We keep getting asked for a garden cart for people with big gardens, allotments and smallholdings: a four-wheeled wagon that one person pulls by hand, with plants, logs, and bags of soil or cement in it. We'd make about 30,000 a year. It sits in the lower middle of the market, so cost counts on every piece, but it mustn't feel flimsy.

It should carry 350 kg spread over the floor, on lawn and gravel, without rutting the grass, and survive running into a 20 mm paving edge. Inside I want at least 800 x 430 mm, with sides 200 mm high all round, and a floor no more than 350 mm up so that bags aren't a struggle. A 25 kg bag slumped against a side mustn't burst it open. Any side should drop on its own for loading, and all of them should come off without tools to leave a flat bed. Gloves will be on. It has to go through a 600 mm gate, stand in 1.25 m of shed length with the sides up, and weigh 22 kg at most, so two people can lift it into a van. People pull it walking upright, hand at about 750 mm, and the front wheels should turn at least 45 degrees each way like that. It'll be left out in the rain.

We're a tube and sheet-steel shop with welding jigs and a paint line. Our presses are small: no steel pressing over about 250 mm across. We can't make tyres.

---

**What the load asks for**

350 kg is 3,430 N. I design for 4,000 N spread evenly, which is 2,000 N per axle and 1,000 N per wheel. The paving edge is harsher. A 127 mm radius wheel against a 20 mm edge pushes back with about 0.64 of its load, so an axle takes some 1,280 N rearward, 167 mm below the bed: about 213 N·m trying to fold it under.

**Wheels under the bed**

Wheels beside the bed would give a lower floor. But 430 mm inside, two 16 mm panels and two tyres of about 87 mm come to 636 mm, and the gate is 600. So the wheels go underneath, and the floor height then limits their size. The top of the mat is 64 mm above the tyres; a 300 mm wheel would put it at 364 mm, over the limit. I take the common 4.10/3.50-4 pneumatic tyre, 254 mm across, which puts the load surface at 318 mm. At about 2 bar it presses on the lawn far more gently than a hard wheel, and its 160 kg rating covers the 107 kg or so that each one sees.

**Steering**

Two steered knuckles would need two pivots, two arms and a track rod. A whole front axle turning on one kingpin needs one pivot, and 38 mm between tyre and bed rail lets the wheels swing underneath. A 78 mm steel plate on the bed and another on the axle, with a nylon washer between them, carry the weight and steady the axle. The kingpin's nut tightens on a shoulder that leaves 0.8 mm of float, so it cannot clamp the steering.

Each axle support is one 25 x 25 x 2 mm S355 square tube bent into an inverted U. At the kingpin the front one carries 1,000 N x 206 mm = 206 N·m. The 16.5 mm hole leaves the bare tube about 530 mm³ of section modulus, or 390 MPa, which yields. So the lower turntable plate is 4 mm thick, welded on, and runs out past the yoke bolts; with it the stress is about 200 MPa. The rear support hangs on two M12 studs 100 mm apart: 1,000 x 156 = 156 N·m over 540 mm³ is 290 MPa, with the holes counted as open and the load entering at the studs. That is why these tubes are S355. Welded bushes keep the nuts from crushing them.

The stubs are 15.875 mm bright bar: 1,000 N x 51 mm over 393 mm³ is 130 MPa.

**A handle that parks itself**

Left forward, the handle would add well over half a metre in the shed. I let it lean back on the front panel's top rail, where it rests about 14 degrees past upright by its own weight. A notch in the panel would let it lean 29 degrees, but leave the front only 68 mm high over a width of 155 mm, and cut the rail that a slumped bag leans on. With the pivot 244 mm up, a 748 mm handle brings the hand to 750 mm at a slope of about 43 degrees. It passes the bed's lower edge about 300 mm out from the kingpin, and the bed's front is 164 mm ahead of the kingpin, so they meet at about 55 degrees of steering.

The handle is 20 x 1.5 mm round tube with an open loop, so the grip slides on from the free end. It swings on an M8 bolt in a 4 mm clevis, with two moulded polypropylene cheeks taking the rubbing against its ears. A flat U-shaped yoke joins clevis to axle and leaves the kingpin nut reachable between its legs.

With the handle lowered, the axle could swing to 90 degrees and beyond, where the wagon tips easily. So a post stands on each leg of the yoke, 103 mm ahead of the kingpin, and at 50 degrees one of them meets the front cross member. A sideways pull of 200 N at the grip, 795 mm out, is 159 N·m, or about 1,430 N on a post that touches 111 mm out. The posts are cut from the stubs' bar and see about 175 MPa. A yoke leg that took it all alone would see about 220 MPa, so the yoke is S355 too. The handle is weaker than both: where it leaves the cheeks, 200 N x 722 mm = 144 N·m over 375 mm³ is about 385 MPa, which yields. It needs a 2 mm wall, which brings that down to about 310 MPa; the model below still has 1.5 mm.

**Bed and sides**

A pressed tray is out of reach of our presses. Sides in 1 mm sheet would add about 4 kg over mesh and take the wagon past 22 kg. So the bed is a mitred channel frame, 948 x 516 mm, with two cross members over the axles, three lighter bearers between them, expanded-steel floor and a 1.5 mm EPDM mat. The front cross member sees about 235 MPa at its kingpin hole. The four panels are 15 mm square tube, 0.8 mm wall, with 1 mm mesh.

Each panel hangs on two hinges with 4 mm spring-wire pins that snap in and pull out by hand. At each top corner one wire lever on the end panel locks both panels: its shank lies in a notched keeper on the long panel, and its arm stands across the keeper. Half a turn up at both ends frees the long panel. This takes four latches, but the shank stays in the notch until the long panel is down, so an end panel cannot drop first.

**Making it at 30,000 a year**

Straight bars are sawn from stock, square or mitred, and jig welded. Supports, yoke and handle share one 50 mm bend radius, at least two tube widths. Hinge leaves, brackets, keepers and clevis come off progressive dies, each in one thickness with holes clear of the bends. Pins and levers are wire-formed; kingpin and studs are cold headed with rolled threads. Rim halves are drawn from blanks well under 250 mm and projection welded floor to floor. Their 80 mm well is meant to let a tyre go on by hand: half the well plus half the 122 mm flange is 101 mm, inside the 101.2 mm bead. That leaves only 0.2 mm, and the bead's tilt as it goes over takes more than that, so the bead must give a little. This has to be tried with the bought tyre before the rim dies are cut; if it won't go on, the well must be deeper. Hubs are bored after welding, so both bearing seats run true. Cheeks, thrust washer and lever sleeves are moulded. Frames are powder coated after welding; wire parts are zinc plated. I buy tyres, tubes, bearings, mesh, leg plugs, chocks and fasteners.

**Assembly**

Weld and coat the frames. Build the wheels: tube into tyre, tyre onto rim, bearings into hub. Bolt up the rear axle. Bolt yoke to front support, lift both with the thrust washer onto the kingpin and tighten its nut. Then wheels, washers and split pins; mat; panels with their latches; hinge pins; and last the handle.

**Check against the brief**

- 350 kg: met by hand calculation on level ground only, with all four wheels sharing it equally, worst about 290 MPa against 355 at 4,000 N; a load test is still due. On uneven lawn one wheel takes more, and the rear support yields at about 1,230 N on one wheel; how the load then shares out must be worked out before release, and if a wheel can take more than that, the support needs a thicker wall. The 350 kg holds for a spread load only. A person standing on one spot would dent the floor mesh.
- 20 mm paving edge: to be tested. The axles have no stays, and I estimate that turntable and studs only just bear a 25 mm step at 4,000 N. A 50 mm kerb at full load would bend something. If the 20 mm edge does too, the rear axle needs stays and the front a wider turntable.
- Inside 800 x 430 mm: met, 916 x 484.
- Sides 200 mm all round: met, 241 mm.
- 25 kg bag against a side: to be tested. With all 245 N at mid-length of a long top rail, it sees about 310 MPa against 355. The end panels' rails are about half as long, so the long sides are the ones to test first, on their corner pins.
- Floor under 350 mm: met, 318.
- Any side drops on its own: met for the long sides, missed for the ends, which need both long sides down. The front also needs the handle lowered, and comes to rest on it about 28 degrees below level. Each corner needs an upright pin that joins both panels and lifts out by hand but can't shake out on gravel, not a turning lever; whether one corner then holds a long side must be tested. The model below still lacks these pins, and they hold up its release. Lowering the handle first is a question for the buyer.
- Sides off without tools: met, two pins each. The bed is flat except at its rim, where the hinge knuckles stand 6 mm proud and the pads under the end panels 3 mm.
- Gloves, lawn, rain and whether it feels flimsy: to be tested.
- 600 mm gate: met, 533 over the hinges.
- 1.25 m shed length: met, 1,093 mm with the handle parked.
- Hand at 750 mm and 45 degrees of steering: met with the sides up. The posts end the steering at 50 degrees, before the handle meets the bed at about 55. They are sized by hand calculation and belong in the load test. So does the handle with its foot, once it has the 2 mm wall that it still lacks; that too holds up the release.
- 22 kg: not shown yet. I estimate 20.5 kg with the chocks and the handle's 2 mm wall, though I aimed for 17.9. That rests on assumed tyre and tube weights and leaves out the corner pins, so the bought parts and a complete wagon must be weighed.
- Cost: not costed; every piece still needs a price at 30,000 a year.

There is no brake and the bed doesn't tip; I left both out for cost. A loaded wagon left on a slope can run away, so a pair of rubber wheel chocks comes in the box, 0.5 kg at most, on a short cord that hangs from the rear support under the bed. How steep a slope they hold with 350 kg must be tested. The model below leaves them and their cord out.

design.py (build123d, millimetres) builds the pieces and their assembly, and ends with product, the parts list, where each made piece names the folder of its shop programs. Its other words: bodies: what moves as one, the first standing still; joins: how the copies of a body hold; joints: a tree, each at 0 in the pose drawn; stops: copies that meet at the end of a range; rolls: how it runs on the floor; order: each copy with the way it comes from, and how far; show: about six seconds of the product at work; set: formed after fitting; along: threaded on before the wire is fixed; carries: the load of its use; yearly: how many are made in a year; spec: the ratings, loads, sizes and flows of such a product. Part 1 of 2:

FILE: design.py
"""Steel mesh garden wagon: welded bed, four fold-down panels, kingpin steering, four pneumatic wheels."""
from math import acos, asin, atan2, cos, degrees, hypot, radians, sin, tan

from build123d import *

LENGTH, HEIGHT, DECK, TOP = 1092, 984, 317.5, 559
BOX_L, BOX_W = 965, 533  # over the hinge knuckles

# Hinges
STRIP_T, STRIP_R, GAP = 2, 2, 3
LEAF_W, LEAF_H, LEAF_BORE, LEAF_CURL, LEAF_PLAY = 30, 15, 4.6, 295, 1
HINGE_OUT, HINGE_UP = LEAF_BORE / 2 + STRIP_T, GAP / 2
SIDE_HINGE_X, END_HINGE_X = 265, 135
PIN_D, PIN_R, PIN_HEEL, PIN_TIP, PIN_BOW = 4, 8, -45, 60, -31
PIN_WAVE, PIN_SLOPE, PIN_CATCH, PIN_LEAD = 11, 30, 1.2, 14

# Bed
BED_L, BED_W = round(BOX_L - 4 * HINGE_OUT), round(BOX_W - 4 * HINGE_OUT)
RAIL_H, RAIL_W, RAIL_T = 25.4, 15, 1.2  # cold-formed channel, open inward
CROSS_W, CROSS_H, CROSS_T = 40, 20, 1.5  # a cross member over each axle
BEARER_T, BEARER_R, BEARERS = 1, 2, 3  # lighter square cross members between them
FLOOR_PITCH, FLOOR_T, FLOOR_STRAND, FLOOR_LAP = (62, 30), 2.5, 2.5, 5  # floor of flattened expanded steel
MAT_T, MAT_R, MAT_PLAY = 1.5, 5, 1
AXLE_X = 310
STUD_D, STUD_PITCH, STUD_THREAD, STUD_Y = 12, 1.75, 21, 50  # M12 ends of the kingpin and the rear studs
HEAD_D, HEAD_H, HEAD_BEVEL = 20, CROSS_H - CROSS_T, 1  # their heads stand in the cross members, on the lower wall; the bevel takes the seam
KINGPIN_D, KINGPIN_HOLE, KINGPIN_FLOAT = 15.7, 16, 0.8  # a greased shank; the nut is tightened on its shoulder, and leaves the axle free
SWIVEL_HOLE = 16.5  # in the front support and its plate, which turn on the kingpin; with room for their powder coat
WELD_GAP = 0.2  # of a hole over what is welded into it
PLATE_D, PLATE_T = 78, 4  # the turntable: a plate on the bed, a nylon thrust washer, a plate on the axle
STOP_L, STOP_W, STOP_R, STOP_X, STOP_IN = 20, 10, 2, 215, 9  # pads on which the end panels stand upright
CROSS_L = BED_W - 2 * RAIL_T
CROSS_TOP = DECK - RAIL_T - FLOOR_T
CROSS_LOW = CROSS_TOP - CROSS_H

# Panels: X along the panel, Y up from the deck, Z outward from the outer face
BAR, BAR_T, BAR_R = 15, 0.8, 2  # square tube
PLAY, CORNER_PLAY = 0.3, 1
MESH_PITCH, MESH_T, STRAND, LAP = (50, 38), 1, 1.6, 10.5  # flattened expanded steel
PANEL_TOP = TOP - DECK
PANEL_H = PANEL_TOP - GAP
PANEL_MID = GAP + PANEL_H / 2
INSIDE = BED_W / 2 - BAR - MESH_T  # from the middle to a long panel's inner face
END_W = 2 * (INSIDE - CORNER_PLAY)
UPRIGHT_L, UPRIGHT_X = PANEL_H - 2 * BAR, (BED_L - BAR) / 6

# Latches
LATCH_H, LATCH_OUT, LATCH_TIP, LATCH_R = 26, 14, 25, 11
BRACKET_W, LEVER_HOLE = 22, 6.4
KEEPER_LEG, KEEPER_SLOT, KEEPER_FLARE = 13, 8.5, 15  # the flared notch behind the lever
LEVER_D, LEVER_M, LEVER_THREAD = 5.4, 6, 13  # wire at the pitch diameter of its rolled M6 thread
LEVER_R, LEVER_SHANK, LEVER_DROP, LEVER_KINK, LEVER_TAIL = 7, 41, 60, 18, 30
COLLAR_D, COLLAR_T, WAVE_GAP = 12, 1.5, 0.7  # the nut draws a collar against the bracket through a wave washer
FINGER_L, FINGER_W, PEG_D, PEG_H, PEG_R = 11, 4, 4, 1.2, 9  # the collar's finger meets a peg on the bracket when the lever is upright
SLEEVE_D, SLEEVE_L, SLEEVE_END, SLEEVE_BORE = 9, 24, 1.5, 5
BARB_D, BARB_H = 6.2, 1.5  # a head on the lever's tip keeps the sleeve on
LATCH_UP = PANEL_TOP - LATCH_H / 2
LEVER_X = INSIDE + LEVER_R + 1
EAR = LEVER_R + 1 + PLAY + COLLAR_T  # from the lever's arm to the bracket
FINGER_LAG = degrees(asin((FINGER_W + PEG_D) / 2 / PEG_R))

# Wheels: Z outward from the tyre's middle plane
TYRE_D, TRACK, SEAT_D = 254, 412, 101.6  # tyre 4.10/3.50-4 on a 4 in bead seat
CARCASS_R, CARCASS_T, CROWN, TREAD, LUG = 39.5, 2.5, 4, 2.5, 1.2
BEAD_W, BEAD_GRIP, BLOCKS, BLOCK_ARC = 6, 0.2, 30, 10
TREAD_ROWS, LUG_BAND, LUG_ARC = [(1, 8.5, 0.25), (11, 21, 0.75), (23.5, 36, 0.25)], (94, 105), 3.5
RIM_D, RIM_W, RIM_T, RIM_HEEL, RIM_R = 122, 70, 1.2, 30, 4
LIP_D, LIP_Z = 119, 31.5  # where the flange turns away from the tyre
WELL_D, WELL_W, WELL_SLOPE = 80, 15, 45  # the bead drops into the well while its other side is levered over the flange
BOSS_D, BOSS_FOOT, BOSS_H = 48, 56, 4
VALVE_D, VALVE_HOLE, VALVE_ROOT, VALVE_L, VALVE_CAP, VALVE_CLOCK = 8, 11.5, 12, 32, 11, 205  # stem with the 0.305 in x 32 cap thread, in the standard 0.453 in hole
HUB_D, HUB_T, HUB_BORE, HUB_LEAD, HUB_L, HUB_OUT = 38, 2, 34.97, 0.6, 57, 9  # the bore is 0.03 tight on the bearings
BEARING_D, BEARING_BORE, BEARING_W, FLANGE_T, RING_D, RING_PROUD = 35, 16, 11, 1.5, 22, 1  # flanged wheel bearing 16 x 35; the inner ring stands still, and slides on the stub so that the wheel comes off by hand
STUB_D, STUB_CHAMFER, STUB_BACK, STUB_TIP, STUB_HOLE = 15.875, 1, 2, 7, 16  # 5/8 in bright bar, greased; welded at the back of the leg only
END_PLAY, COTTER_HOLE = 1, 3.2  # split pin ISO 1234, 3.2
WHEEL_Z = TYRE_D / 2
SECTION_R = WHEEL_Z - TREAD - CARCASS_R
WELL_EDGE = WELL_W / 2 + (SEAT_D - WELL_D) / 2 / tan(radians(WELL_SLOPE))
WASHER_Z = HUB_OUT + FLANGE_T + RING_PROUD + END_PLAY / 2
LEG_Z = HUB_OUT - HUB_L - FLANGE_T - RING_PROUD - END_PLAY / 2
COTTER_Z = WASHER_Z + 3 + COTTER_HOLE / 2

# Running gear
TUBE, TUBE_T, YOKE_T, TUBE_R = 25, 2, 1.5, 3  # square tube
BEND_R = 50  # one radius for all tubes; the bends have no crease
LEG_Y, LEG_BELOW = TRACK / 2 + LEG_Z - TUBE / 2, 25
STUB_L = COTTER_Z + STUB_TIP - LEG_Z + TUBE + STUB_BACK
PLUG_T, PLUG_L, PLUG_WALL = 2.5, 11, 2  # insert for 25 x 25 x 2 tube
TABLE_EAR, TABLE_R, TABLE_HOLE = 60, 15, 11  # the axle's plate runs on past the yoke bolts, and doubles the tube at its three holes
FRONT_TOP = CROSS_LOW - 3 * PLATE_T
KINGPIN_SHANK, STUD_SHANK = CROSS_T + 3 * PLATE_T + TUBE + KINGPIN_FLOAT, CROSS_T + TUBE
YOKE_Z, YOKE_TAIL = FRONT_TOP - 1.5 * TUBE, 18
POST_X, POST_L = 103, 75  # a post on each leg of the yoke meets the front cross member, and ends the steering
STUD_BUSH, BOLT_BUSH = (16, 1.6), (14, 1.5)  # outside and wall of the tubes that M12 and M10 pass through, welded in and ground flush
STEER = -6

# Handle
CLEVIS_H, CLEVIS_T, CLEVIS_R, CLEVIS_BACK, CLEVIS_NOSE, CLEVIS_CROWN, CLEVIS_GAP, BOLT_HOLE = 40, 4, 7.5, 55, 17, 3, 33, 8.5
CHEEK_D, CHEEK_T, CHEEK_OUT, RIB_T, RIB_GAP, SADDLE, DRAFT = 64, 3.5, 16, 2.5, 0.5, (-16, 26), 1
HANDLE_D, HANDLE_T, HANDLE_TAIL, LOOP_W, LOOP_ANGLE, LOOP_END = 20, 1.5, 32, 206, 45, 28
BUSH_D, BUSH_T, BUSH_HOLE = 12, 1.8, 12.5  # a cross tube through the handle's foot
BOLT_L, BOLT_THREAD = 55, 14  # bush and ears bear on the M8 bolt's plain shank
GRIP_D, GRIP_BORE, GRIP_WRAP = 26, 19, 40
PIVOT_X = (BED_L / 2 + LATCH_TIP + CHEEK_D / 2 + AXLE_X - LENGTH) / cos(radians(STEER))  # from the kingpin
# The handle leans on the front panel's top rail
SILL = Vector((BAR_R - BED_L / 2 + AXLE_X) / cos(radians(STEER)) - PIVOT_X, TOP - BAR_R - YOKE_Z)
LEAN = degrees(acos((HANDLE_D / 2 + BAR_R + 0.1) / SILL.length) - atan2(SILL.Y, SILL.X))
HANDLE_L = round((HEIGHT - GRIP_D / 2 - YOKE_Z) / cos(radians(LEAN)))

# Sawn bars: length along X, and the mitres at the start and the end
BARS = {
    "Long rail": (BED_L - BAR, 45, -45),
    "End rail": (END_W - BAR, 45, -45),
    "Post": (PANEL_H - BAR, 45, -45),
    "Upright": (UPRIGHT_L, 0, 0),
}


def box_section(w, h, wall, r):
    with BuildSketch() as section:
        RectangleRounded(w, h, r)
        RectangleRounded(w - 2 * wall, h - 2 * wall, r - wall, mode=Mode.SUBTRACT)
    return section.sketch


def ring(outside, bore):
    with BuildSketch() as section:
        Circle(outside / 2)
        if bore:
            Circle(bore / 2, mode=Mode.SUBTRACT)
    return section.sketch


def sawn(section, length, start=0, end=0):
    with BuildPart() as bar:
        with BuildSketch(Plane.YZ):
            add(section)
        extrude(amount=length / 2 + 2 * RAIL_H, both=True)
        for way, mitre in ((-1, start), (1, end)):
            split(bisect_by=Plane((way * length / 2, 0, 0), z_dir=(-way, way * tan(radians(mitre)), 0)))
    return bar.part


def swept(section, path):
    with BuildPart() as rod:
        with BuildSketch(Plane(path @ 0, x_dir=(0, 0, 1), z_dir=path % 0)):
            add(section)
        sweep(path=path)
    return rod.part


def folded(corners, t, r, width):
    """A strip of that width along Z, bent round the corners of its middle line."""
    with BuildPart() as strip:
        with BuildSketch():
            with BuildLine():
                FilletPolyline(*corners, radius=r + t / 2)
            trace(line_width=t)
        extrude(amount=width / 2, both=True)
    return strip.part


def mesh(outline, pitch, t, strand):
    (long, short), shrink = pitch, 1 - strand * hypot(*pitch) / (pitch[0] * pitch[1])
    nx, ny = (int(max(abs(p[k]) for p in outline) / pitch[k] * 2) + 1 for k in (0, 1))
    with BuildPart() as sheet:
        with BuildSketch():
            Polygon(*outline, align=None)
            with Locations(*[(i * long / 2, j * short / 2) for j in range(-ny, ny + 1) for i in range(-nx, nx + 1) if (i + j) % 2 == 0]):
                Polygon(*rhombus(shrink * long / 2, shrink * short / 2), align=None, mode=Mode.SUBTRACT)
        extrude(amount=t)
    return sheet.part


def rhombus(x, y):
    return [(x, 0), (0, y), (-x, 0), (0, -y)]


def oblong(w, h):
    return [(-w / 2, -h / 2), (w / 2, -h / 2), (w / 2, h / 2), (-w / 2, h / 2)]


MESH_H = UPRIGHT_L + 2 * LAP
FLOOR = oblong(BED_L - 2 * (RAIL_W - FLOOR_LAP), BED_W - 2 * (RAIL_W - FLOOR_LAP))
SIDE_MESH = oblong(BED_L - 2 * (BAR - LAP), MESH_H)
END_MESH = oblong(END_W - 2 * (BAR - LAP), MESH_H)
MAT = (BED_L - 2 * (RAIL_W + MAT_PLAY), BED_W - 2 * (RAIL_W + MAT_PLAY))


# ---- Bed
def make_bed_rail(length):
    with BuildSketch() as section:  # drawn without its bend radii
        Rectangle(RAIL_W, RAIL_H, align=(Align.MIN, Align.CENTER))
        with Locations((RAIL_T, 0)):
            Rectangle(RAIL_W, RAIL_H - 2 * RAIL_T, align=(Align.MIN, Align.CENTER), mode=Mode.SUBTRACT)
    return sawn(section.sketch, length, 45, -45)


def make_cross_member(studs, hole):
    with BuildPart() as member:
        add(sawn(box_section(CROSS_W, CROSS_H, CROSS_T, TUBE_R), CROSS_L))
        for x in studs:
            with Locations((x, 0, CROSS_H / 2)):
                CounterBoreHole(hole / 2, (HEAD_D + WELD_GAP) / 2, CROSS_H / 2)
    return member.part


def make_floor_bearer():
    return sawn(box_section(CROSS_H, CROSS_H, BEARER_T, BEARER_R), CROSS_L)


def make_floor_mesh():
    return mesh(FLOOR, FLOOR_PITCH, FLOOR_T, FLOOR_STRAND)


def make_stud(shank_d, shank_l):
    """The head bears on z = 0; shank and thread point down."""
    with BuildPart() as stud:
        extrude(ring(HEAD_D, 0), HEAD_H)
        chamfer(stud.edges().group_by(Axis.Z)[-1], HEAD_BEVEL)
        extrude(ring(shank_d, 0), -shank_l)
        extrude(ring(STUD_D, 0), -shank_l - STUD_THREAD)
    return stud.part


def make_washer(outside, bore, t):
    with BuildPart() as washer:
        extrude(ring(outside, bore), t)
    return washer.part


def make_kingpin_plate():
    return make_washer(PLATE_D, KINGPIN_HOLE, PLATE_T)


def make_thrust_washer():
    with BuildPart() as washer:
        extrude(ring(PLATE_D, 0), PLATE_T, taper=DRAFT)
        extrude(ring(KINGPIN_HOLE + PLAY, 0), PLATE_T, taper=-DRAFT, mode=Mode.SUBTRACT)
    return washer.part


def make_panel_stop():
    with BuildPart() as stop:
        with BuildSketch():
            RectangleRounded(STOP_L, STOP_W, STOP_R)
        extrude(amount=GAP)
    return stop.part


def make_mat():
    with BuildPart() as mat:
        with BuildSketch():
            RectangleRounded(*MAT, MAT_R)
        extrude(amount=MAT_T)
    return mat.part


# ---- Panels
def make_bar(name):
    return sawn(box_section(BAR, BAR, BAR_T, BAR_R), *BARS[name])


def make_side_mesh():
    return mesh(SIDE_MESH, MESH_PITCH, MESH_T, STRAND)


def make_end_mesh():
    return mesh(END_MESH, MESH_PITCH, MESH_T, STRAND)


def make_hinge_leaf():
    """The knuckle lies about X; the flat runs to +Y, under it."""
    middle = (LEAF_BORE + STRIP_T) / 2
    with BuildPart() as leaf:
        with BuildSketch(Plane.YZ):
            with BuildLine():
                flat = Line((LEAF_H, -middle), (0, -middle))
                JernArc(flat @ 1, flat % 1, middle, -LEAF_CURL)
            trace(line_width=STRIP_T)
        extrude(amount=LEAF_W / 2, both=True)
    return leaf.part


def pin_path():
    """A straight leg along X, a bow to pull on, a wave under the knuckles, a hump that catches behind them and a lead-in."""
    slope = tan(radians(PIN_SLOPE))
    crest = PIN_R / cos(radians(PIN_SLOPE)) - PIN_R - PIN_D - STRIP_T
    hump = 3 * PIN_WAVE + PIN_CATCH / slope
    with BuildLine() as path:
        FilletPolyline((PIN_TIP, 0), (PIN_HEEL, 0), (PIN_BOW, crest - (PIN_WAVE - PIN_BOW) * slope), (PIN_WAVE, crest), (2 * PIN_WAVE, crest - PIN_WAVE * slope),
                       (hump, crest + PIN_CATCH), (hump + PIN_LEAD, crest + PIN_CATCH - PIN_LEAD * slope), radius=PIN_R)
    return path.wire()


def make_hinge_pin():
    return swept(ring(PIN_D, 0), pin_path())


def latch_outline():
    """An ear or finger, from the panel's face outward along X."""
    with BuildSketch() as outline:
        with Locations((LATCH_TIP, 0)):
            Rectangle(2 * LATCH_TIP, LATCH_H, align=(Align.MAX, Align.CENTER))
        fillet(outline.vertices().group_by(Axis.X)[-1], LATCH_R)
    return outline.sketch


def make_latch_bracket():
    y = (BRACKET_W - STRIP_T) / 2
    with BuildPart() as bracket:
        add(folded([(LATCH_TIP, -y), (STRIP_T / 2, -y), (STRIP_T / 2, y), (LATCH_TIP, y)], STRIP_T, STRIP_R, LATCH_H))
        with BuildSketch(Plane.XZ):
            add(latch_outline())
            with Locations((LATCH_OUT, 0)):
                Circle(LEVER_HOLE / 2, mode=Mode.SUBTRACT)
        extrude(amount=BRACKET_W, both=True, mode=Mode.INTERSECT)
        peg = Plane.XZ.offset(BRACKET_W / 2) * Pos(LATCH_OUT, PEG_R)  # half sheared out of the ear
        extrude(peg * ring(PEG_D, 0), PEG_H)
        extrude(peg * Pos(0, 0, -STRIP_T) * ring(PEG_D, 0), PEG_H, mode=Mode.SUBTRACT)
    return bracket.part


def keeper_notch(hand):
    """The corners of a V whose rounded root lies about the lever's shank."""
    root, mouth = KEEPER_SLOT / 2 / sin(radians(KEEPER_FLARE)), LATCH_H / 2 + STRIP_T
    half = (root + mouth) * tan(radians(KEEPER_FLARE))
    return [(LATCH_OUT, -hand * root), (LATCH_OUT + hand * half, hand * mouth), (LATCH_OUT - hand * half, hand * mouth)]


def make_keeper(hand):
    """Cranked round the corner of the post, which is at the origin; the notch opens to +Z or -Z."""
    half, inward = STRIP_T / 2, BAR + MESH_T - STRIP_T / 2
    with BuildPart() as keeper:
        add(folded([(-KEEPER_LEG, -half), (half, -half), (half, inward), (LATCH_TIP, inward)], STRIP_T, STRIP_R, LATCH_H))
        with BuildSketch(Plane.XZ):
            add(latch_outline())
            with BuildLine():
                root, *mouth = keeper_notch(hand)
                FilletPolyline(mouth[1], root, mouth[0], radius=KEEPER_SLOT / 2)
                Line(*mouth)
            make_face(mode=Mode.SUBTRACT)
        extrude(amount=2 * BAR, both=True, mode=Mode.INTERSECT)
    return keeper.part


def lever_path(hand):
    """The shank along X, the arm down Y, its tail kinked toward the post."""
    tail = Vector(0, -cos(radians(LEVER_KINK)), -sin(radians(LEVER_KINK))) * LEVER_TAIL
    with BuildLine() as path:
        FilletPolyline((-hand * LEVER_SHANK, 0, 0), (0, 0, 0), (0, -LEVER_DROP, 0), Vector(0, -LEVER_DROP, 0) + tail, radius=LEVER_R)
    return path.wire()


def make_lever(hand):
    path = lever_path(hand)
    with BuildPart() as lever:
        add(swept(ring(LEVER_D, 0), path))
        with BuildSketch(Plane(path @ 1, z_dir=path % 1)):
            Circle(BARB_D / 2)
        extrude(amount=-BARB_H)
        extrude(Plane(path @ 0, z_dir=path % 0) * ring(LEVER_M, 0), LEVER_THREAD)
    return lever.part


def make_collar():
    """The finger points down Y; the slot opposite goes on the shank from the side, behind the thread's crests."""
    with BuildPart() as collar:
        with BuildSketch() as outline:
            Circle(COLLAR_D / 2)
            Rectangle(FINGER_W, FINGER_L, align=(Align.CENTER, Align.MAX))
            with Locations((0, COLLAR_D / 2)):
                SlotCenterToCenter(COLLAR_D, LEVER_D + WELD_GAP, rotation=90, mode=Mode.SUBTRACT)
            fillet(outline.vertices().filter_by(lambda v: abs(v.Y) > LEVER_D / 2), COLLAR_T / 2)
        extrude(amount=COLLAR_T)
    return collar.part


def make_sleeve():
    with BuildPart() as sleeve:
        with BuildSketch(Plane.XZ) as section:
            Polygon((0, -SLEEVE_END), (SLEEVE_D / 2, -SLEEVE_END), (SLEEVE_D / 2, SLEEVE_L), (SLEEVE_BORE / 2, SLEEVE_L), (SLEEVE_BORE / 2, 0), (0, 0), align=None)
            fillet(section.vertices().group_by(Axis.Y)[0].sort_by(Axis.X)[-1], SLEEVE_END)
        revolve(axis=Axis.Z)
    return sleeve.part


# ---- Running gear
def support_path(top):
    """A U in XY, with the axle along X."""
    rise = top - TUBE / 2 - WHEEL_Z
    with BuildLine() as path:
        FilletPolyline((-LEG_Y, -LEG_BELOW), (-LEG_Y, rise), (LEG_Y, rise), (LEG_Y, -LEG_BELOW), radius=BEND_R)
    return path.wire()


STUD_HOLE, YOKE_HOLE = STUD_BUSH[0] + WELD_GAP, BOLT_BUSH[0] + WELD_GAP
FRONT_HOLES = [(-BEND_R, YOKE_HOLE), (0, SWIVEL_HOLE), (BEND_R, YOKE_HOLE)]
REAR_HOLES = [(-STUD_Y, STUD_HOLE), (STUD_Y, STUD_HOLE)]


def make_bush(outside, wall, length=TUBE):
    return sawn(ring(outside, outside - 2 * wall), length)


def make_support(top, holes):
    with BuildPart() as support:
        add(swept(box_section(TUBE, TUBE, TUBE_T, TUBE_R), support_path(top)))
        with Locations(Plane.YZ):
            Hole(STUB_HOLE / 2)
        for x, d in holes:
            with Locations(Plane.XZ * Pos(x, 0)):
                Hole(d / 2)
    return support.part


def table_corners():
    """A rhombus that touches the turntable's circle and the two ears; each corner with its radius."""
    slant = asin((PLATE_D / 2 - TABLE_R) / TABLE_EAR)
    return [(x, y, TABLE_R if x else PLATE_D / 2) for x, y in rhombus(PLATE_D / 2 / sin(slant), PLATE_D / 2 / cos(slant))]


def make_turntable_plate():
    with BuildPart() as table:
        with BuildSketch() as outline:
            Polygon(*[corner[:2] for corner in table_corners()], align=None)
            for x, y, r in table_corners():
                fillet(outline.vertices().sort_by_distance((x, y))[0], r)
        extrude(amount=PLATE_T)
        Hole(SWIVEL_HOLE / 2)
        with Locations((-BEND_R, 0), (BEND_R, 0)):
            Hole(TABLE_HOLE / 2)
    return table.part


def make_stub_axle():
    """The outer end is at z = 0."""
    with BuildPart() as stub:
        Cylinder(STUB_D / 2, STUB_L, align=(Align.CENTER, Align.CENTER, Align.MAX))
        chamfer(stub.edges().group_by(Axis.Z)[-1], STUB_CHAMFER)
        with Locations(Plane.YZ * Pos(0, -STUB_TIP)):
            Hole(COTTER_HOLE / 2)
    return stub.part

def yoke_path():
    with BuildLine() as path:
        leg = Line((YOKE_TAIL, BEND_R), (PIVOT_X + CLEVIS_BACK + TUBE / 2 + BEND_R, BEND_R))
        nose = JernArc(leg @ 1, leg % 1, BEND_R, 180)
        Line(nose @ 1, (YOKE_TAIL, -BEND_R))
    return path.wire()

def make_yoke():
    with BuildPart() as yoke:
        add(swept(box_section(TUBE, TUBE, YOKE_T, TUBE_R), yoke_path()))
        with Locations((0, -BEND_R), (0, BEND_R)):
            Hole(YOKE_HOLE / 2)
        with Locations((-POST_X, -BEND_R), (-POST_X, BEND_R)):
            Hole(STUB_HOLE / 2)
    return yoke.part


def make_steering_stop():
    """A post of the stubs' bar, welded through a leg of the yoke."""
    return make_washer(STUB_D, 0, POST_L)


def make_clevis():
    """The handle bolt lies along Y."""
    x, y = CLEVIS_BACK - CLEVIS_T / 2, (CLEVIS_GAP + CLEVIS_T) / 2
    corner = CLEVIS_CROWN - CLEVIS_NOSE
    with BuildPart() as clevis:
        add(folded([(-CLEVIS_NOSE - 1, -y), (x, -y), (x, y), (-CLEVIS_NOSE - 1, y)], CLEVIS_T, CLEVIS_R, CLEVIS_H))
        with BuildSketch(Plane.XZ):
            with BuildLine():
                nose = ThreePointArc((corner, CLEVIS_H / 2), (-CLEVIS_NOSE, 0), (corner, -CLEVIS_H / 2))
                Polyline(nose @ 1, (CLEVIS_BACK, -CLEVIS_H / 2), (CLEVIS_BACK, CLEVIS_H / 2), nose @ 0)
            make_face()
            Circle(BOLT_HOLE / 2, mode=Mode.SUBTRACT)
        extrude(amount=CLEVIS_GAP, both=True, mode=Mode.INTERSECT)
    return clevis.part


# ---- Handle: along X from its bolt, the loop in XY
def handle_path():
    slope = tan(radians(LOOP_ANGLE))
    corner = LOOP_W / 2 - BEND_R + BEND_R * tan(radians(45 + LOOP_ANGLE / 2))
    neck = HANDLE_L - corner / slope
    with BuildLine() as path:
        FilletPolyline((-HANDLE_TAIL, 0), (neck, 0), (HANDLE_L, corner), (HANDLE_L, -corner), (neck + LOOP_END / slope, -LOOP_END), radius=BEND_R)
    return path.wire()


def make_handle():
    with BuildPart() as handle:
        add(swept(ring(HANDLE_D, HANDLE_D - 2 * HANDLE_T), handle_path()))
        with Locations(Plane.XZ):
            Hole((BUSH_D + WELD_GAP) / 2)
    return handle.part


def make_handle_bush():
    return make_bush(BUSH_D, BUSH_T, 2 * CHEEK_OUT)


def grip_path():
    with BuildLine() as path:
        top = Line((0, LOOP_W / 2 - BEND_R), (0, BEND_R - LOOP_W / 2))
        JernArc(top @ 0, -(top % 0), BEND_R, GRIP_WRAP)
        JernArc(top @ 1, top % 1, BEND_R, -GRIP_WRAP)
    return path.wire()


def make_grip():
    return swept(ring(GRIP_D, GRIP_BORE), grip_path())


def make_cheek():
    """Half of the coupling: a disc on z = 0, with a ribbed saddle for the handle along X."""
    high, wide = CHEEK_OUT - CHEEK_T - RIB_GAP, HANDLE_D + 2 * RIB_T + 1
    with BuildPart() as cheek:
        extrude(ring(CHEEK_D, 0), CHEEK_T)
        fillet(cheek.edges().group_by(Axis.Z)[0], 1.5)
        with BuildSketch(Plane.XY.offset(CHEEK_T)):  # inner ribs
            with Locations((sum(SADDLE) / 2, 0)):
                RectangleRounded(SADDLE[1] - SADDLE[0], wide, RIB_T + 1)
                RectangleRounded(SADDLE[1] - SADDLE[0] - 2 * RIB_T, wide - 2 * RIB_T, 1, mode=Mode.SUBTRACT)
        extrude(amount=high, taper=DRAFT)
        fillet(cheek.edges().filter_by_position(Axis.Z, CHEEK_T, CHEEK_T).filter_by(lambda e: e.length < CHEEK_D), RIB_T / 3)
        with Locations(Plane.YZ * Pos(0, CHEEK_OUT)):
            Hole(HANDLE_D / 2)
        extrude(Plane.XY.offset(CHEEK_T) * ring(BUSH_HOLE, 0), -CHEEK_T, taper=-DRAFT, mode=Mode.SUBTRACT)
    return cheek.part


# ---- Wheel
FLANGE = [(LIP_D / 2, LIP_Z), (RIM_D / 2, RIM_W / 2)]
RIM = [(BOSS_D / 2, BOSS_H), (BOSS_FOOT / 2, 0), (WELL_D / 2, 0), (WELL_D / 2, WELL_W / 2), (SEAT_D / 2, WELL_EDGE), (SEAT_D / 2, RIM_HEEL), *FLANGE]  # the tyre's side of a rim half, as radius and height
VALVE = Rot(0, 0, VALVE_CLOCK) * Pos((SEAT_D + WELL_D) / 4, 0, (WELL_W / 2 + WELL_EDGE) / 2) * Rot(0, WELL_SLOPE - 90, 0)  # square to the well's side


def make_rim(valve):
    with BuildPart() as rim:
        with BuildSketch(Plane.XZ):
            with BuildLine():
                FilletPolyline(((HUB_D + WELD_GAP) / 2, BOSS_H), *RIM, radius=RIM_R)
                offset(amount=RIM_T, side=Side.LEFT)
            make_face()
            Rectangle(2 * RIM_D, RIM_W, mode=Mode.INTERSECT)
        revolve(axis=Axis.Z)
        if valve:
            with Locations(VALVE):
                Cylinder(VALVE_HOLE / 2, 2 * RIM_R, mode=Mode.SUBTRACT)
    return rim.part


def make_hub():
    with BuildPart() as hub:
        extrude(ring(HUB_D, HUB_BORE), HUB_L)
        chamfer(hub.edges().filter_by(GeomType.CIRCLE).group_by(SortBy.RADIUS)[0], HUB_LEAD)
    return hub.part


# ---- Bought parts
def tyre_round(radius, centre=SECTION_R):
    with BuildSketch() as section:
        with Locations((centre, 0)):
            SlotCenterToCenter(2 * CROWN, 2 * radius, rotation=90)
    return section.sketch


def tyre_room():
    """The air space and the gap between the beads, as radius and height."""
    toe = RIM_HEEL - BEAD_W
    with BuildSketch() as room:
        add(tyre_round(CARCASS_R - CARCASS_T - 1, SECTION_R + 1))  # the wall thickens toward the beads
        Polygon((0, -toe), (SECTION_R, -toe), (SECTION_R, toe), (0, toe), align=None)
    return room.sketch


def make_tyre():
    seat = SEAT_D / 2 - BEAD_GRIP
    with BuildSketch() as carcass:
        add(tyre_round(CARCASS_R))
        Rectangle(RIM_D / 2, RIM_W, align=(Align.MIN, Align.CENTER))
        with BuildLine():
            bead = FilletPolyline((seat, 0), (seat, RIM_HEEL), *FLANGE, radius=RIM_R)
            Polyline(bead @ 1, (RIM_D / 2, RIM_W), (0, RIM_W), (0, 0), bead @ 0)
        rim_side = make_face(mode=Mode.PRIVATE)
        add([rim_side, rim_side.mirror(Plane.XZ)], mode=Mode.SUBTRACT)
        add(tyre_room(), mode=Mode.SUBTRACT)
    rows = [(TREAD, (SECTION_R, TYRE_D), (z0, z1), BLOCK_ARC, [shift]) for z0, z1, shift in TREAD_ROWS] + [(LUG, LUG_BAND, (0, RIM_W), LUG_ARC, [0.3, 0.7])]
    blocks = []
    for high, (r0, r1), (z0, z1), arc, shifts in rows:  # tread blocks with straight edges
        with BuildPart() as block:
            with BuildSketch(Plane.XZ):
                add(tyre_round(CARCASS_R + high))
                add(tyre_round(CARCASS_R - 1), mode=Mode.SUBTRACT)
                with Locations((r0, z0)):
                    Rectangle(r1 - r0, z1 - z0, align=Align.MIN, mode=Mode.INTERSECT)
            revolve(axis=Axis.Z, revolution_arc=arc)
        blocks += [side * Rot(0, 0, (k + shift) * 360 / BLOCKS + 1) * block.part for side in (Rot(), Rot(180, 0, 180 / BLOCKS)) for shift in shifts for k in range(BLOCKS)]
    with BuildPart() as tyre:
        with BuildSketch(Plane.XZ):
            add(carcass.sketch)
        revolve(axis=Axis.Z)
        add(blocks)
    return tyre.part


def make_inner_tube():
    outside = SECTION_R + CARCASS_R - CARCASS_T
    middle, r = (outside + SEAT_D / 2) / 2, (outside - SEAT_D / 2) / 2
    with BuildPart() as tube:
        with BuildSketch(Plane.XZ):
            with Locations((middle, 0)):
                SlotCenterToCenter(2 * CROWN, 2 * r, rotation=90)
                SlotCenterToCenter(2 * CROWN, 2 * (r - 0.8), rotation=90, mode=Mode.SUBTRACT)
        revolve(axis=Axis.Z)
        with Locations(VALVE * Pos(0, 0, -VALVE_ROOT)):
            Cylinder(VALVE_D / 2, VALVE_L + VALVE_ROOT, align=(Align.CENTER, Align.CENTER, Align.MIN))
        with Locations(VALVE * Pos(0, 0, VALVE_L - VALVE_CAP / 2)):
            Cylinder(VALVE_D / 2 + 0.5, VALVE_CAP)
    return tube.part


def make_outer_ring():
    with BuildPart() as outer:
        extrude(ring(BEARING_D, RING_D + 0.4), FLANGE_T - BEARING_W)
        extrude(ring(HUB_D, RING_D + 0.4), FLANGE_T)
    return outer.part


def make_inner_ring():
    with BuildPart() as inner:
        extrude(Pos(0, 0, FLANGE_T - BEARING_W) * ring(RING_D, BEARING_BORE), BEARING_W + RING_PROUD)
    return inner.part


def make_split_pin():
    """Eye at -X, legs spread at +X."""
    wire, clear = 1.4, STUB_D / 2 + 1
    with BuildPart() as pin:
        with BuildSketch():
            Rectangle(2 * clear + wire, 2 * wire)
            with Locations((-clear - 2.5, 0)):
                add(ring(6, 6 - 2 * wire))
            for side in (1, -1):
                with Locations(Pos(clear, side * wire / 2) * Rot(0, 0, side * 60)):
                    Rectangle(10, wire, align=(Align.MIN, Align.CENTER))
        extrude(amount=wire / 2, both=True)
        Cylinder(wire + 0.05, 2 * clear, rotation=(0, 90, 0))
    return pin.part


def make_leg_plug():
    """The flange lies under z = 0."""
    bore = TUBE - 2 * TUBE_T
    with BuildPart() as plug:
        with BuildSketch():
            RectangleRounded(TUBE, TUBE, TUBE_R)
        extrude(amount=-PLUG_T)
        fillet(plug.edges().group_by(Axis.Z)[0], PLUG_T / 2)
        with BuildSketch():  # drawn without its ribs
            RectangleRounded(bore, bore, TUBE_R - TUBE_T)
            Rectangle(bore - 2 * PLUG_WALL, bore - 2 * PLUG_WALL, mode=Mode.SUBTRACT)
        extrude(amount=PLUG_L)
    return plug.part


def make_nut(d, flats, hexagon, high):
    with BuildPart() as nut:
        with BuildSketch():
            RegularPolygon(flats / 2, 6, major_radius=False)
        extrude(amount=hexagon)
        extrude(ring(0.9 * flats, 0), high)
        Hole(d / 2)
    return nut.part


def make_bolt(d, flats, head, length):
    with BuildPart() as bolt:
        with BuildSketch():
            RegularPolygon(flats / 2, 6, major_radius=False)
        extrude(amount=head)
        extrude(ring(d, 0), -length)
    return bolt.part


# ---- Places
def edge(turn, half):
    return Rot(0, 0, turn) * Pos(0, -half, DECK) * Rot(90, 0, 0)


NEAR, FAR, FRONT, REAR = edge(0, BED_W / 2), edge(180, BED_W / 2), edge(-90, BED_L / 2), edge(90, BED_L / 2)
SIDES, ENDS, HANDS = [NEAR, FAR], [FRONT, REAR], (1, -1)
STEERED, FIXED = Pos(-AXLE_X, 0) * Rot(0, 0, STEER), Pos(AXLE_X, 0)
PIVOT = STEERED * Pos(PIVOT_X, 0, YOKE_Z)
HANDLE = PIVOT * Rot(0, LEAN - 90, 0)
WHEELS = [axle * Rot(0, 0, turn) * Pos(0, -TRACK / 2, WHEEL_Z) * Rot(90, 0, 0) for axle in (STEERED, FIXED) for turn in (0, 180)]
HINGES = [(panel * Pos(hand * x, HINGE_UP, HINGE_OUT), hand) for panels, x in ((SIDES, SIDE_HINGE_X), (ENDS, -END_HINGE_X)) for panel in panels for hand in HANDS]  # hand: the way that the pin points
LATCHES = [(panel * Pos(hand * LEVER_X, LATCH_UP, LATCH_OUT), hand) for hand in HANDS for panel in ENDS]
SHANKS = [at * Rot(0, -90 * hand, 0) for at, hand in LATCHES]
COLLARS = [shank * Pos(0, 0, EAR - COLLAR_T) * Rot(0, 0, 90 + hand * (90 - FINGER_LAG)) for shank, (at, hand) in zip(SHANKS, LATCHES)]
BEARINGS = [wheel * seat for wheel in WHEELS for seat in (Pos(0, 0, HUB_OUT), Pos(0, 0, HUB_OUT - HUB_L) * Rot(180, 0, 0))]
STUDS = [STEERED, FIXED * Pos(0, -STUD_Y), FIXED * Pos(0, STUD_Y)]
STUD_SEATS = [stud * Pos(0, 0, top - TUBE) * Rot(180, 0, 0) for stud, top in zip(STUDS, (FRONT_TOP - KINGPIN_FLOAT, CROSS_LOW, CROSS_LOW))]
YOKE_SEATS = [STEERED * Pos(0, hand * BEND_R, FRONT_TOP - 2 * TUBE) * Rot(180, 0, 0) for hand in HANDS]
BOLT_SEAT = PIVOT * Rot(90, 0, 0) * Pos(0, 0, CLEVIS_GAP / 2 + CLEVIS_T + PLAY)  # the nut leaves the handle free; its nylon insert keeps the setting


def in_frame(x, y, turn=0, hand=1):
    """A bar in a panel's frame; hand -1 turns it over to the other end."""
    return Pos(0, 0, -BAR / 2) * Rot(0, 90 - 90 * hand, 0) * Pos(x, y) * Rot(0, 0, turn)


if __name__ == "__main__":
    side_rail, end_rail, bearer = make_bed_rail(BED_L), make_bed_rail(BED_W), make_floor_bearer()
    bar = {name: make_bar(name) for name in BARS}
    stud, pad, leaf, pin, stub, plug = make_stud(STUD_D, STUD_SHANK), make_panel_stop(), make_hinge_leaf(), make_hinge_pin(), make_stub_axle(), make_leg_plug()
    side_mesh, end_mesh, bracket, sleeve, cheek = make_side_mesh(), make_end_mesh(), make_latch_bracket(), make_sleeve(), make_cheek()
    keeper, lever = {hand: make_keeper(hand) for hand in HANDS}, {hand: make_lever(hand) for hand in HANDS}
    outer_rim, inner_rim, hub, tyre, tube = make_rim(True), make_rim(False), make_hub(), make_tyre(), make_inner_tube()
    outer_ring, inner_ring, split_pin = make_outer_ring(), make_inner_ring(), make_split_pin()
    nut6, nut10, nut12, bolt10 = make_nut(6, 10, 5.2, 7), make_nut(10, 16, 8.4, 11.4), make_nut(12, 18, 10.8, 14.4), make_bolt(10, 16, 6.4, 70)
    washer10, washer12, washer16 = make_washer(20, 10.5, 2), make_washer(24, 13, 2.5), make_washer(30, 17, 3)
    collar, wave, stud_bush, bolt_bush, steering_stop = make_collar(), make_washer(12, 6.4, 0.5), make_bush(*STUD_BUSH), make_bush(*BOLT_BUSH), make_steering_stop()
    across = Pos(0, 0, CROSS_TOP - CROSS_H / 2) * Rot(0, 0, 90)
    upright_u = Pos(0, 0, WHEEL_Z) * Rot(0, 0, 90) * Rot(90, 0, 0)
    low, high = GAP + BAR / 2, PANEL_TOP - BAR / 2
    assembly = Compound(children=[
        *[panel * Pos(0, -RAIL_H / 2) * Rot(-90, 0, 0) * side_rail for panel in SIDES],  # Bed side
        *[panel * Pos(0, -RAIL_H / 2) * Rot(-90, 0, 0) * end_rail for panel in ENDS],  # Bed end
        Pos(-AXLE_X, 0) * across * make_cross_member([0], KINGPIN_HOLE),  # Front cross member-1
        *[Pos(AXLE_X * (2 * k / (BEARERS + 1) - 1), 0) * across * bearer for k in range(1, BEARERS + 1)],  # Floor bearer
        FIXED * across * make_cross_member([-STUD_Y, STUD_Y], STUD_D + WELD_GAP),  # Rear cross member-1
        Pos(0, 0, CROSS_TOP) * make_floor_mesh(),  # Floor mesh-1
        STEERED * Pos(0, 0, CROSS_TOP - HEAD_H) * make_stud(KINGPIN_D, KINGPIN_SHANK),  # Kingpin-1
        *[at * Pos(0, 0, CROSS_TOP - HEAD_H) * stud for at in STUDS[1:]],  # Stud
        STEERED * Pos(0, 0, CROSS_LOW - PLATE_T) * make_kingpin_plate(),  # Kingpin plate-1
        STEERED * Pos(0, 0, FRONT_TOP + PLATE_T) * make_thrust_washer(),  # Thrust washer-1
        *[panel * Pos(hand * STOP_X, 0, -STOP_IN) * Rot(-90, 0, 0) * pad for panel in ENDS for hand in HANDS],  # Panel stop
        Pos(0, 0, CROSS_TOP + FLOOR_T) * make_mat(),  # Mat-1
        *[panel * in_frame(0, y, turn) * bar["Long rail"] for panel in SIDES for y, turn in ((low, 0), (high, 180))],  # Long rail
        *[panel * in_frame(0, y, turn) * bar["End rail"] for panel, y, turn in ((FRONT, low, 0), (REAR, low, 0), (REAR, high, 180), (FRONT, high, 180))],  # End rail
        *[panel * in_frame((w - BAR) / 2, PANEL_MID, 90, hand) * bar["Post"] for panels, w in ((SIDES, BED_L), (ENDS, END_W)) for panel in panels for hand in HANDS],  # Post
        *[panel * in_frame(hand * UPRIGHT_X, PANEL_MID, 90) * bar["Upright"] for panel in SIDES for hand in HANDS],  # Upright
        REAR * in_frame(0, PANEL_MID, 90) * bar["Upright"],  # Upright-5
        FRONT * in_frame(0, PANEL_MID, 90) * bar["Upright"],  # Upright-6
        *[panel * Pos(0, PANEL_MID, -BAR - MESH_T) * side_mesh for panel in SIDES],  # Side mesh
        *[panel * Pos(0, PANEL_MID, -BAR - MESH_T) * end_mesh for panel in ENDS],  # End mesh
        *[at * Pos(hand * (LEAF_W + LEAF_PLAY) / 2, 0) * Rot(0, 0, 180) * leaf for at, hand in HINGES],  # Hinge leaf
        *[at * Pos(-hand * (LEAF_W + LEAF_PLAY) / 2, 0) * leaf for at, hand in HINGES],  # Hinge leaf
        *[at * Pos(hand * LEAF_PLAY / 2, (PIN_D - LEAF_BORE) / 2) * Rot(0, 90 - 90 * hand, 0) * pin for at, hand in HINGES],  # Hinge pin
        *[panel * Pos(BED_L / 2, LATCH_UP) * Rot(-90, 0, 0) * keeper[1] for panel in SIDES],  # Right keeper
        *[panel * Pos(-BED_L / 2, LATCH_UP) * Rot(0, 0, 180) * Rot(-90, 0, 0) * keeper[-1] for panel in SIDES],  # Left keeper
        *[at * Pos(-hand * (EAR + BRACKET_W / 2), 0, -LATCH_OUT) * Rot(0, -90, 0) * Rot(90 * hand, 0, 0) * bracket for at, hand in LATCHES],  # Latch bracket
        *[at * lever[1] for at, hand in LATCHES[:2]],  # Right lever
        *[at * lever[-1] for at, hand in LATCHES[2:]],  # Left lever
        *[at * Pos(0, -LEVER_DROP) * Rot(LEVER_KINK - 90, 0, 0) * Pos(0, 0, -LEVER_TAIL) * sleeve for at, hand in LATCHES],  # Sleeve
        *[at * collar for at in COLLARS],  # Collar
        *[shank * Pos(0, 0, EAR + BRACKET_W) * wave for shank in SHANKS],  # Wave washer
        *[shank * Pos(0, 0, EAR + BRACKET_W + WAVE_GAP) * nut6 for shank in SHANKS],  # Latch nut
        STEERED * upright_u * make_support(FRONT_TOP, FRONT_HOLES),  # Front support-1
        FIXED * upright_u * make_support(CROSS_LOW, REAR_HOLES),  # Rear support-1
        STEERED * Pos(0, 0, FRONT_TOP) * Rot(0, 0, 90) * make_turntable_plate(),  # Turntable plate-1
        *[wheel * Pos(0, -LEG_BELOW, LEG_Z - TUBE / 2) * Rot(-90, 0, 0) * plug for wheel in WHEELS],  # Leg plug
        *[at * Pos(0, 0, CROSS_LOW - TUBE / 2) * Rot(0, 90, 0) * stud_bush for at in STUDS[1:]],  # Stud bush
        *[seat * washer12 for seat in STUD_SEATS],  # Stud washer

        *[seat * Pos(0, 0, 2.5) * nut12 for seat in STUD_SEATS],  # Stud nut
        STEERED * Pos(0, 0, YOKE_Z) * make_yoke(),  # Yoke-1
        *[STEERED * Pos(-POST_X, hand * BEND_R, YOKE_Z - TUBE / 2 - STUB_BACK) * steering_stop for hand in HANDS],  # Steering stop
        *[seat * Pos(0, 0, -z) * Rot(0, 90, 0) * bolt_bush for z in (1.5 * TUBE, TUBE / 2) for seat in YOKE_SEATS],  # Bolt bush
        *[seat * Pos(0, 0, -2 * TUBE - PLATE_T) * Rot(180, 0, 0) * bolt10 for seat in YOKE_SEATS],  # Yoke bolt
        *[seat * washer10 for seat in YOKE_SEATS],  # Yoke washer
        *[seat * Pos(0, 0, 2) * nut10 for seat in YOKE_SEATS],  # Yoke nut
        PIVOT * make_clevis(),  # Clevis-1
        HANDLE * make_handle(),  # Handle-1
        HANDLE * Rot(0, 0, 90) * make_handle_bush(),  # Handle bush-1

        HANDLE * Pos(HANDLE_L, 0) * make_grip(),  # Grip-1
        *[HANDLE * Rot(90 * hand, 0, 0) * Pos(0, 0, -CHEEK_OUT) * cheek for hand in HANDS],  # Coupling cheek
        PIVOT * Rot(-90, 0, 0) * Pos(0, 0, CLEVIS_GAP / 2 + CLEVIS_T) * make_bolt(8, 13, 5.3, BOLT_L),  # Handle bolt-1
        BOLT_SEAT * make_washer(16, 8.4, 1.6),  # Handle washer-1
        BOLT_SEAT * Pos(0, 0, 1.6) * make_nut(8, 13, 6.8, 9.2),  # Handle nut-1
        *[wheel * Pos(0, 0, COTTER_Z + STUB_TIP) * stub for wheel in WHEELS],  # Stub axle
        *[wheel * outer_rim for wheel in WHEELS],  # Outer rim
        *[wheel * Rot(180, 0, 0) * inner_rim for wheel in WHEELS],  # Inner rim
        *[wheel * Pos(0, 0, HUB_OUT - HUB_L) * hub for wheel in WHEELS],  # Hub
        *[wheel * tyre for wheel in WHEELS],  # Tyre
        *[wheel * tube for wheel in WHEELS],  # Inner tube
        *[seat * outer_ring for seat in BEARINGS],  # Bearing outer ring
        *[seat * inner_ring for seat in BEARINGS],  # Bearing inner ring
        *[wheel * Pos(0, 0, WASHER_Z) * washer16 for wheel in WHEELS],  # Axle washer
        *[wheel * Pos(0, 0, COTTER_Z) * split_pin for wheel in WHEELS],  # Split pin
    ])


# ---- The product
BLACK, YELLOW, ZINC = "black paint", "#f0b400 paint", "zinc steel"
UP, DOWN = [0, 0, 1], [0, 0, -1]
PANELS = {"near panel": NEAR, "far panel": FAR, "front panel": FRONT, "rear panel": REAR}
LEVERS = {"near front latch": "Right lever-1", "far rear latch": "Right lever-2", "far front latch": "Left lever-1", "near rear latch": "Left lever-2"}
WHEEL_NAMES = ["near front wheel", "far front wheel", "near rear wheel", "far rear wheel"]


def made(material, finish, *names, **more):
    return {name: {"folder": name.lower().replace(" ", "_"), "material": material, "finish": finish, **more} for name in names}


def expanded(name, outline, pitch, t, strand, material):
    """Stock sheet, which comes sheared to size and is coated with its frame."""
    long, wide = (round(max(p[k] for p in outline) - min(p[k] for p in outline)) for k in (0, 1))
    return {name: {"bought": f"flattened expanded steel sheet {pitch[0]}x{pitch[1]}x{strand}x{t}, {long} x {wide}", "material": material, "finish": BLACK}}


def stud_thread(shank_l):
    return [{"male": True, "d": STUD_D, "pitch": STUD_PITCH, "from": [0, 0, -shank_l - STUD_THREAD], "to": [0, 0, -shank_l - STUD_PITCH]}]


def copies(name, *numbers):
    return [f"{name}-{k}" for k in numbers]


def way(place, *along):
    return list((place * Pos(*along)).position - place.position)


def put(names, direction, travel=60):
    """One step for each name."""
    return [{"put": [name], "from": direction, "travel": travel} for name in names]


def pairs(kind, firsts, seconds):
    return [[a, b, kind] for a in firsts for b in seconds]


def hinge(name, on, place, axis, **more):
    return {"name": name, "type": "hinge", "on": on, "moves": name, "at": list(place.position), "axis": way(place, *axis), **more}


# The bed, MIG welded in a jig; the mesh is tack welded; the seams round the heads of kingpin and studs lie in their bevels, and bear none of the nuts' pull
cross_members = ["Front cross member-1", *copies("Floor bearer", *range(1, BEARERS + 1)), "Rear cross member-1"]
bed_rails = copies("Bed side", 1, 2) + copies("Bed end", 1, 2)
joins = [
    *pairs("weld", bed_rails[:2], bed_rails[2:] + cross_members), *pairs("weld", ["Floor mesh-1"], bed_rails + cross_members),
    *pairs("weld", cross_members[:1], ["Kingpin-1", "Kingpin plate-1"]), *pairs("weld", cross_members[-1:], copies("Stud", 1, 2)),
    *[[f"Hinge leaf-{k + 1}", bed_rails[k // 2], "weld"] for k in range(8)], *[[f"Panel stop-{k + 1}", bed_rails[2 + k // 2], "weld"] for k in range(4)], ["Mat-1", "Floor mesh-1", "rests"],
]
order = [
    {"group": "front member", "steps": [{"put": cross_members[:1]}, *put(["Kingpin-1"], UP, 90), *put(["Kingpin plate-1"], DOWN, 90)]},
    {"group": "rear member", "steps": [{"put": cross_members[-1:]}, *put(copies("Stud", 1, 2), UP, 90)]},
    {"group": "bed", "steps": [
        {"put": bed_rails[:1]}, *put(["@front member", *cross_members[1:-1], "@rear member"], way(FAR, 0, 0, 1)), {"put": ["Floor mesh-1"], "path": [way(FAR, 0, 0, RAIL_W), [0, 0, 40]]},
        *[step for rail, side in zip(bed_rails[1:], (FAR, FRONT, REAR)) for step in put([rail], way(side, 0, 0, 1))],
        *[step for k, (at, hand) in enumerate(HINGES) for step in put([f"Hinge leaf-{k + 1}"], way(at, 0, 0, 1))], *put(copies("Panel stop", 1, 2, 3, 4), UP)]},
    {"put": ["@bed"]}]
bodies, joints = {"frame": bed_rails}, []

# The panels: bars, meshes and fittings, each with the bars that it is welded to; TIG seams, the mesh tack welded, the hinge leaves lined up on a rod
WELDED = {name: {
    f"Long rail-{2 * k + 1}": [], **{f"{bar}-{2 * k + i}": copies("Long rail", 2 * k + 1, 2 * k + 2) for bar in ("Post", "Upright") for i in (1, 2)}, f"Long rail-{2 * k + 2}": [],
    f"Side mesh-{k + 1}": [f"{bar}-{2 * k + i}" for bar in ("Long rail", "Post", "Upright") for i in (1, 2)],
    f"Right keeper-{k + 1}": [f"Post-{2 * k + 1}"], f"Left keeper-{k + 1}": [f"Post-{2 * k + 2}"]} for k, name in enumerate(("near panel", "far panel"))}
WELDED["front panel"] = {
    "End rail-1": [], **{bar: copies("End rail", 1, 4) for bar in ("Post-5", "Post-6", "Upright-6")}, "End rail-4": [],
    "End mesh-1": [*copies("End rail", 1, 4), "Post-5", "Post-6", "Upright-6"], "Latch bracket-1": ["Post-5", "End rail-4"], "Latch bracket-3": ["Post-6", "End rail-4"]}
WELDED["rear panel"] = {
    "End rail-2": [], **{bar: copies("End rail", 2, 3) for bar in ("Post-7", "Post-8", "Upright-5")}, "End rail-3": [],
    "End mesh-2": [*copies("End rail", 2, 3), "Post-7", "Post-8", "Upright-5"], "Latch bracket-2": ["Post-7", "End rail-3"], "Latch bracket-4": ["Post-8", "End rail-3"]}
for k, (name, panel) in enumerate(PANELS.items()):
    parts = WELDED[name]
    parts.update({leaf: [next(iter(parts))] for leaf in copies("Hinge leaf", 2 * k + 9, 2 * k + 10)})
    bodies[name] = list(parts)
    joins += [[part, bar, "weld"] for part, bars in parts.items() for bar in bars]
    steps = [step for part in parts for step in put([part], way(panel, 0, 0, -1 if "mesh" in part else 1))]
    order.append({"group": name, "steps": steps})

# Running gear, MIG welded, the bushes ground flush; the rim halves are projection welded floor to floor, so that no seam lies under the inner tube
order += [
    {"group": "rear axle", "steps": [{"put": ["Rear support-1"]}, *put(copies("Stud bush", 1, 2), UP), *[step for k in (2, 3) for step in put([f"Stub axle-{k + 1}"], way(WHEELS[k], 0, 0, 1))]]},
    {"group": "yoke", "steps": [{"put": ["Yoke-1"]}, *put(copies("Bolt bush", 3, 4), UP), *put(copies("Steering stop", 1, 2), UP, 80), *put(["Clevis-1"], way(STEERED, -1, 0, 0))]},
    {"group": "front support", "steps": [{"put": ["Front support-1"]}, *put([*copies("Bolt bush", 1, 2), "Turntable plate-1"], UP), *[step for k in (0, 1) for step in put([f"Stub axle-{k + 1}"], way(WHEELS[k], 0, 0, 1))]]},
    {"group": "front axle", "steps": [{"put": ["@front support"]}, *put(["@yoke"], way(STEERED, -1, 0, 0)), *put(copies("Yoke bolt", 1, 2), UP, 80), *put(copies("Yoke washer", 1, 2) + copies("Yoke nut", 1, 2), DOWN, 30)]},
    *put(["@rear axle", "Thrust washer-1", "@front axle", *copies("Stud washer", 1, 2, 3), *copies("Stud nut", 1, 2, 3), *copies("Leg plug", 1, 2, 3, 4)], DOWN, 70),
]
joins += [
    *pairs("weld", ["Front support-1"], ["Turntable plate-1", *copies("Bolt bush", 1, 2), *copies("Stub axle", 1, 2)]), *pairs("weld", ["Rear support-1"], copies("Stud bush", 1, 2) + copies("Stub axle", 3, 4)),
    *pairs("press", copies("Leg plug", 1, 2), ["Front support-1"]), *pairs("press", copies("Leg plug", 3, 4), ["Rear support-1"]),
    *pairs("weld", ["Yoke-1"], ["Clevis-1", *copies("Bolt bush", 3, 4), *copies("Steering stop", 1, 2)]), ["Handle bush-1", "Handle-1", "weld"], ["Grip-1", "Handle-1", "press"]]
bodies["steering"] = ["Front support-1", "Yoke-1", "Clevis-1", "Turntable plate-1", *copies("Bolt bush", 1, 2, 3, 4), *copies("Bearing inner ring", 1, 2, 3, 4),
                      *[f"{name}-{k}" for name in ("Steering stop", "Yoke bolt", "Yoke washer", "Yoke nut", "Stub axle", "Leg plug", "Axle washer", "Split pin") for k in (1, 2)]]
bodies["handle"] = ["Handle-1", "Handle bush-1", "Grip-1", "Handle bolt-1", "Handle washer-1", "Handle nut-1", *copies("Coupling cheek", 1, 2)]  # the bolt floats in bush and clevis
for k, (name, wheel) in enumerate(zip(WHEEL_NAMES, WHEELS), 1):
    outward, inward = way(wheel, 0, 0, 1), way(wheel, 0, 0, -1)
    rims, races = [f"Inner rim-{k}", f"Outer rim-{k}"], copies("Bearing outer ring", 2 * k - 1, 2 * k)
    bodies[name] = [f"Hub-{k}", *rims, f"Tyre-{k}", f"Inner tube-{k}", *races]
    joins += [[*rims, "weld"], *pairs("weld", rims, [f"Hub-{k}"]), *pairs("press", rims, [f"Tyre-{k}"]), *pairs("press", races, [f"Hub-{k}"])]
    joints.append(hinge(name, "steering" if k < 3 else "frame", wheel, (0, 0, (-1) ** k)))
    order += [
        {"group": f"tyre {k}", "steps": [{"put": [f"Tyre-{k}"]}, *put([f"Inner tube-{k}"], outward, 90)]},
        {"group": name, "steps": [{"put": [f"Hub-{k}"]}, *put(rims, outward), *put([f"@tyre {k}"], outward, 90),
                                  *[{"put": [f"Bearing outer ring-{i}", f"Bearing inner ring-{i}"], "from": side, "travel": 50} for i, side in ((2 * k - 1, outward), (2 * k, inward))]]},
        *put([f"@{name}", f"Axle washer-{k}"], outward, 100), *put([f"Split pin-{k}"], way(wheel, -1, 0, 0), 25)]

# Mat, panels, pins, latches and handle
order += put(["Mat-1", "@near panel", "@far panel"], UP)
for k, name in enumerate(("front panel", "rear panel")):
    steps = [{"put": [f"@{name}"]}]
    for i in (k, k + 2):
        (at, hand), latch = LATCHES[i], list(LEVERS)[i]
        rod, stop, sheath, *fasteners = bodies[latch] = [LEVERS[latch], *[f"{part}-{i + 1}" for part in ("Collar", "Sleeve", "Wave washer", "Latch nut")]]
        joins += [[stop, rod, "weld"], [sheath, rod, "press"]]  # the collar is set in a jig and TIG welded before plating, on the arm's side, where the 1.2 fillet lies within the keeper's notch
        order.append({"group": latch, "steps": [{"put": [rod]}, *put([stop], way(COLLARS[i], 0, -1, 0), 20)]})
        steps += [*put([f"@{latch}"], way(at, hand, 0, 0)), *put(fasteners, way(at, -hand, 0, 0), 15), *put([sheath], way(at * Rot(LEVER_KINK, 0, 0), 0, -1, 0), 30)]
    order += [{"group": f"{name} with latches", "steps": steps}, {"put": [f"@{name} with latches"], "path": [[0, 0, 18], way(PANELS[name], 0, 0, 40)]}]
for k, (at, hand) in enumerate(HINGES):
    order += put([f"Hinge pin-{k + 1}"], way(at, -hand, 0, 0), 100)
    joins.append([f"Hinge pin-{k + 1}", f"Hinge leaf-{k + 1}", "snap"])
order += [
    {"group": "handle", "steps": [{"put": ["Handle-1"]}, *put(["Handle bush-1"], way(HANDLE, 0, 1, 0)), {"put": ["Grip-1"], "along": "Handle-1"}, *put(["Coupling cheek-1"], way(HANDLE, 0, 1, 0)), *put(["Coupling cheek-2"], way(HANDLE, 0, -1, 0))]},
    *put(["@handle"], way(STEERED, -1, 0, 0), 300), *put(["Handle bolt-1"], way(STEERED, 0, 1, 0)), *put(["Handle washer-1", "Handle nut-1"], way(STEERED, 0, -1, 0), 20)]

OPEN = 180  # a latch lever at its stop: upright, in line with the keeper's notch
PULL, LOWERED = 60.3, 121.8  # the handle in hand, and on the ground
LOCK = 49.9  # a post on the yoke meets the front cross member; a handle held at PULL would meet the bed's edge at about 55
FOLD, FRONT_FOLD = 182.3, 117.6  # hanging panels meet their hinge pins' legs and the front tyres; the front one lies on the lowered handle
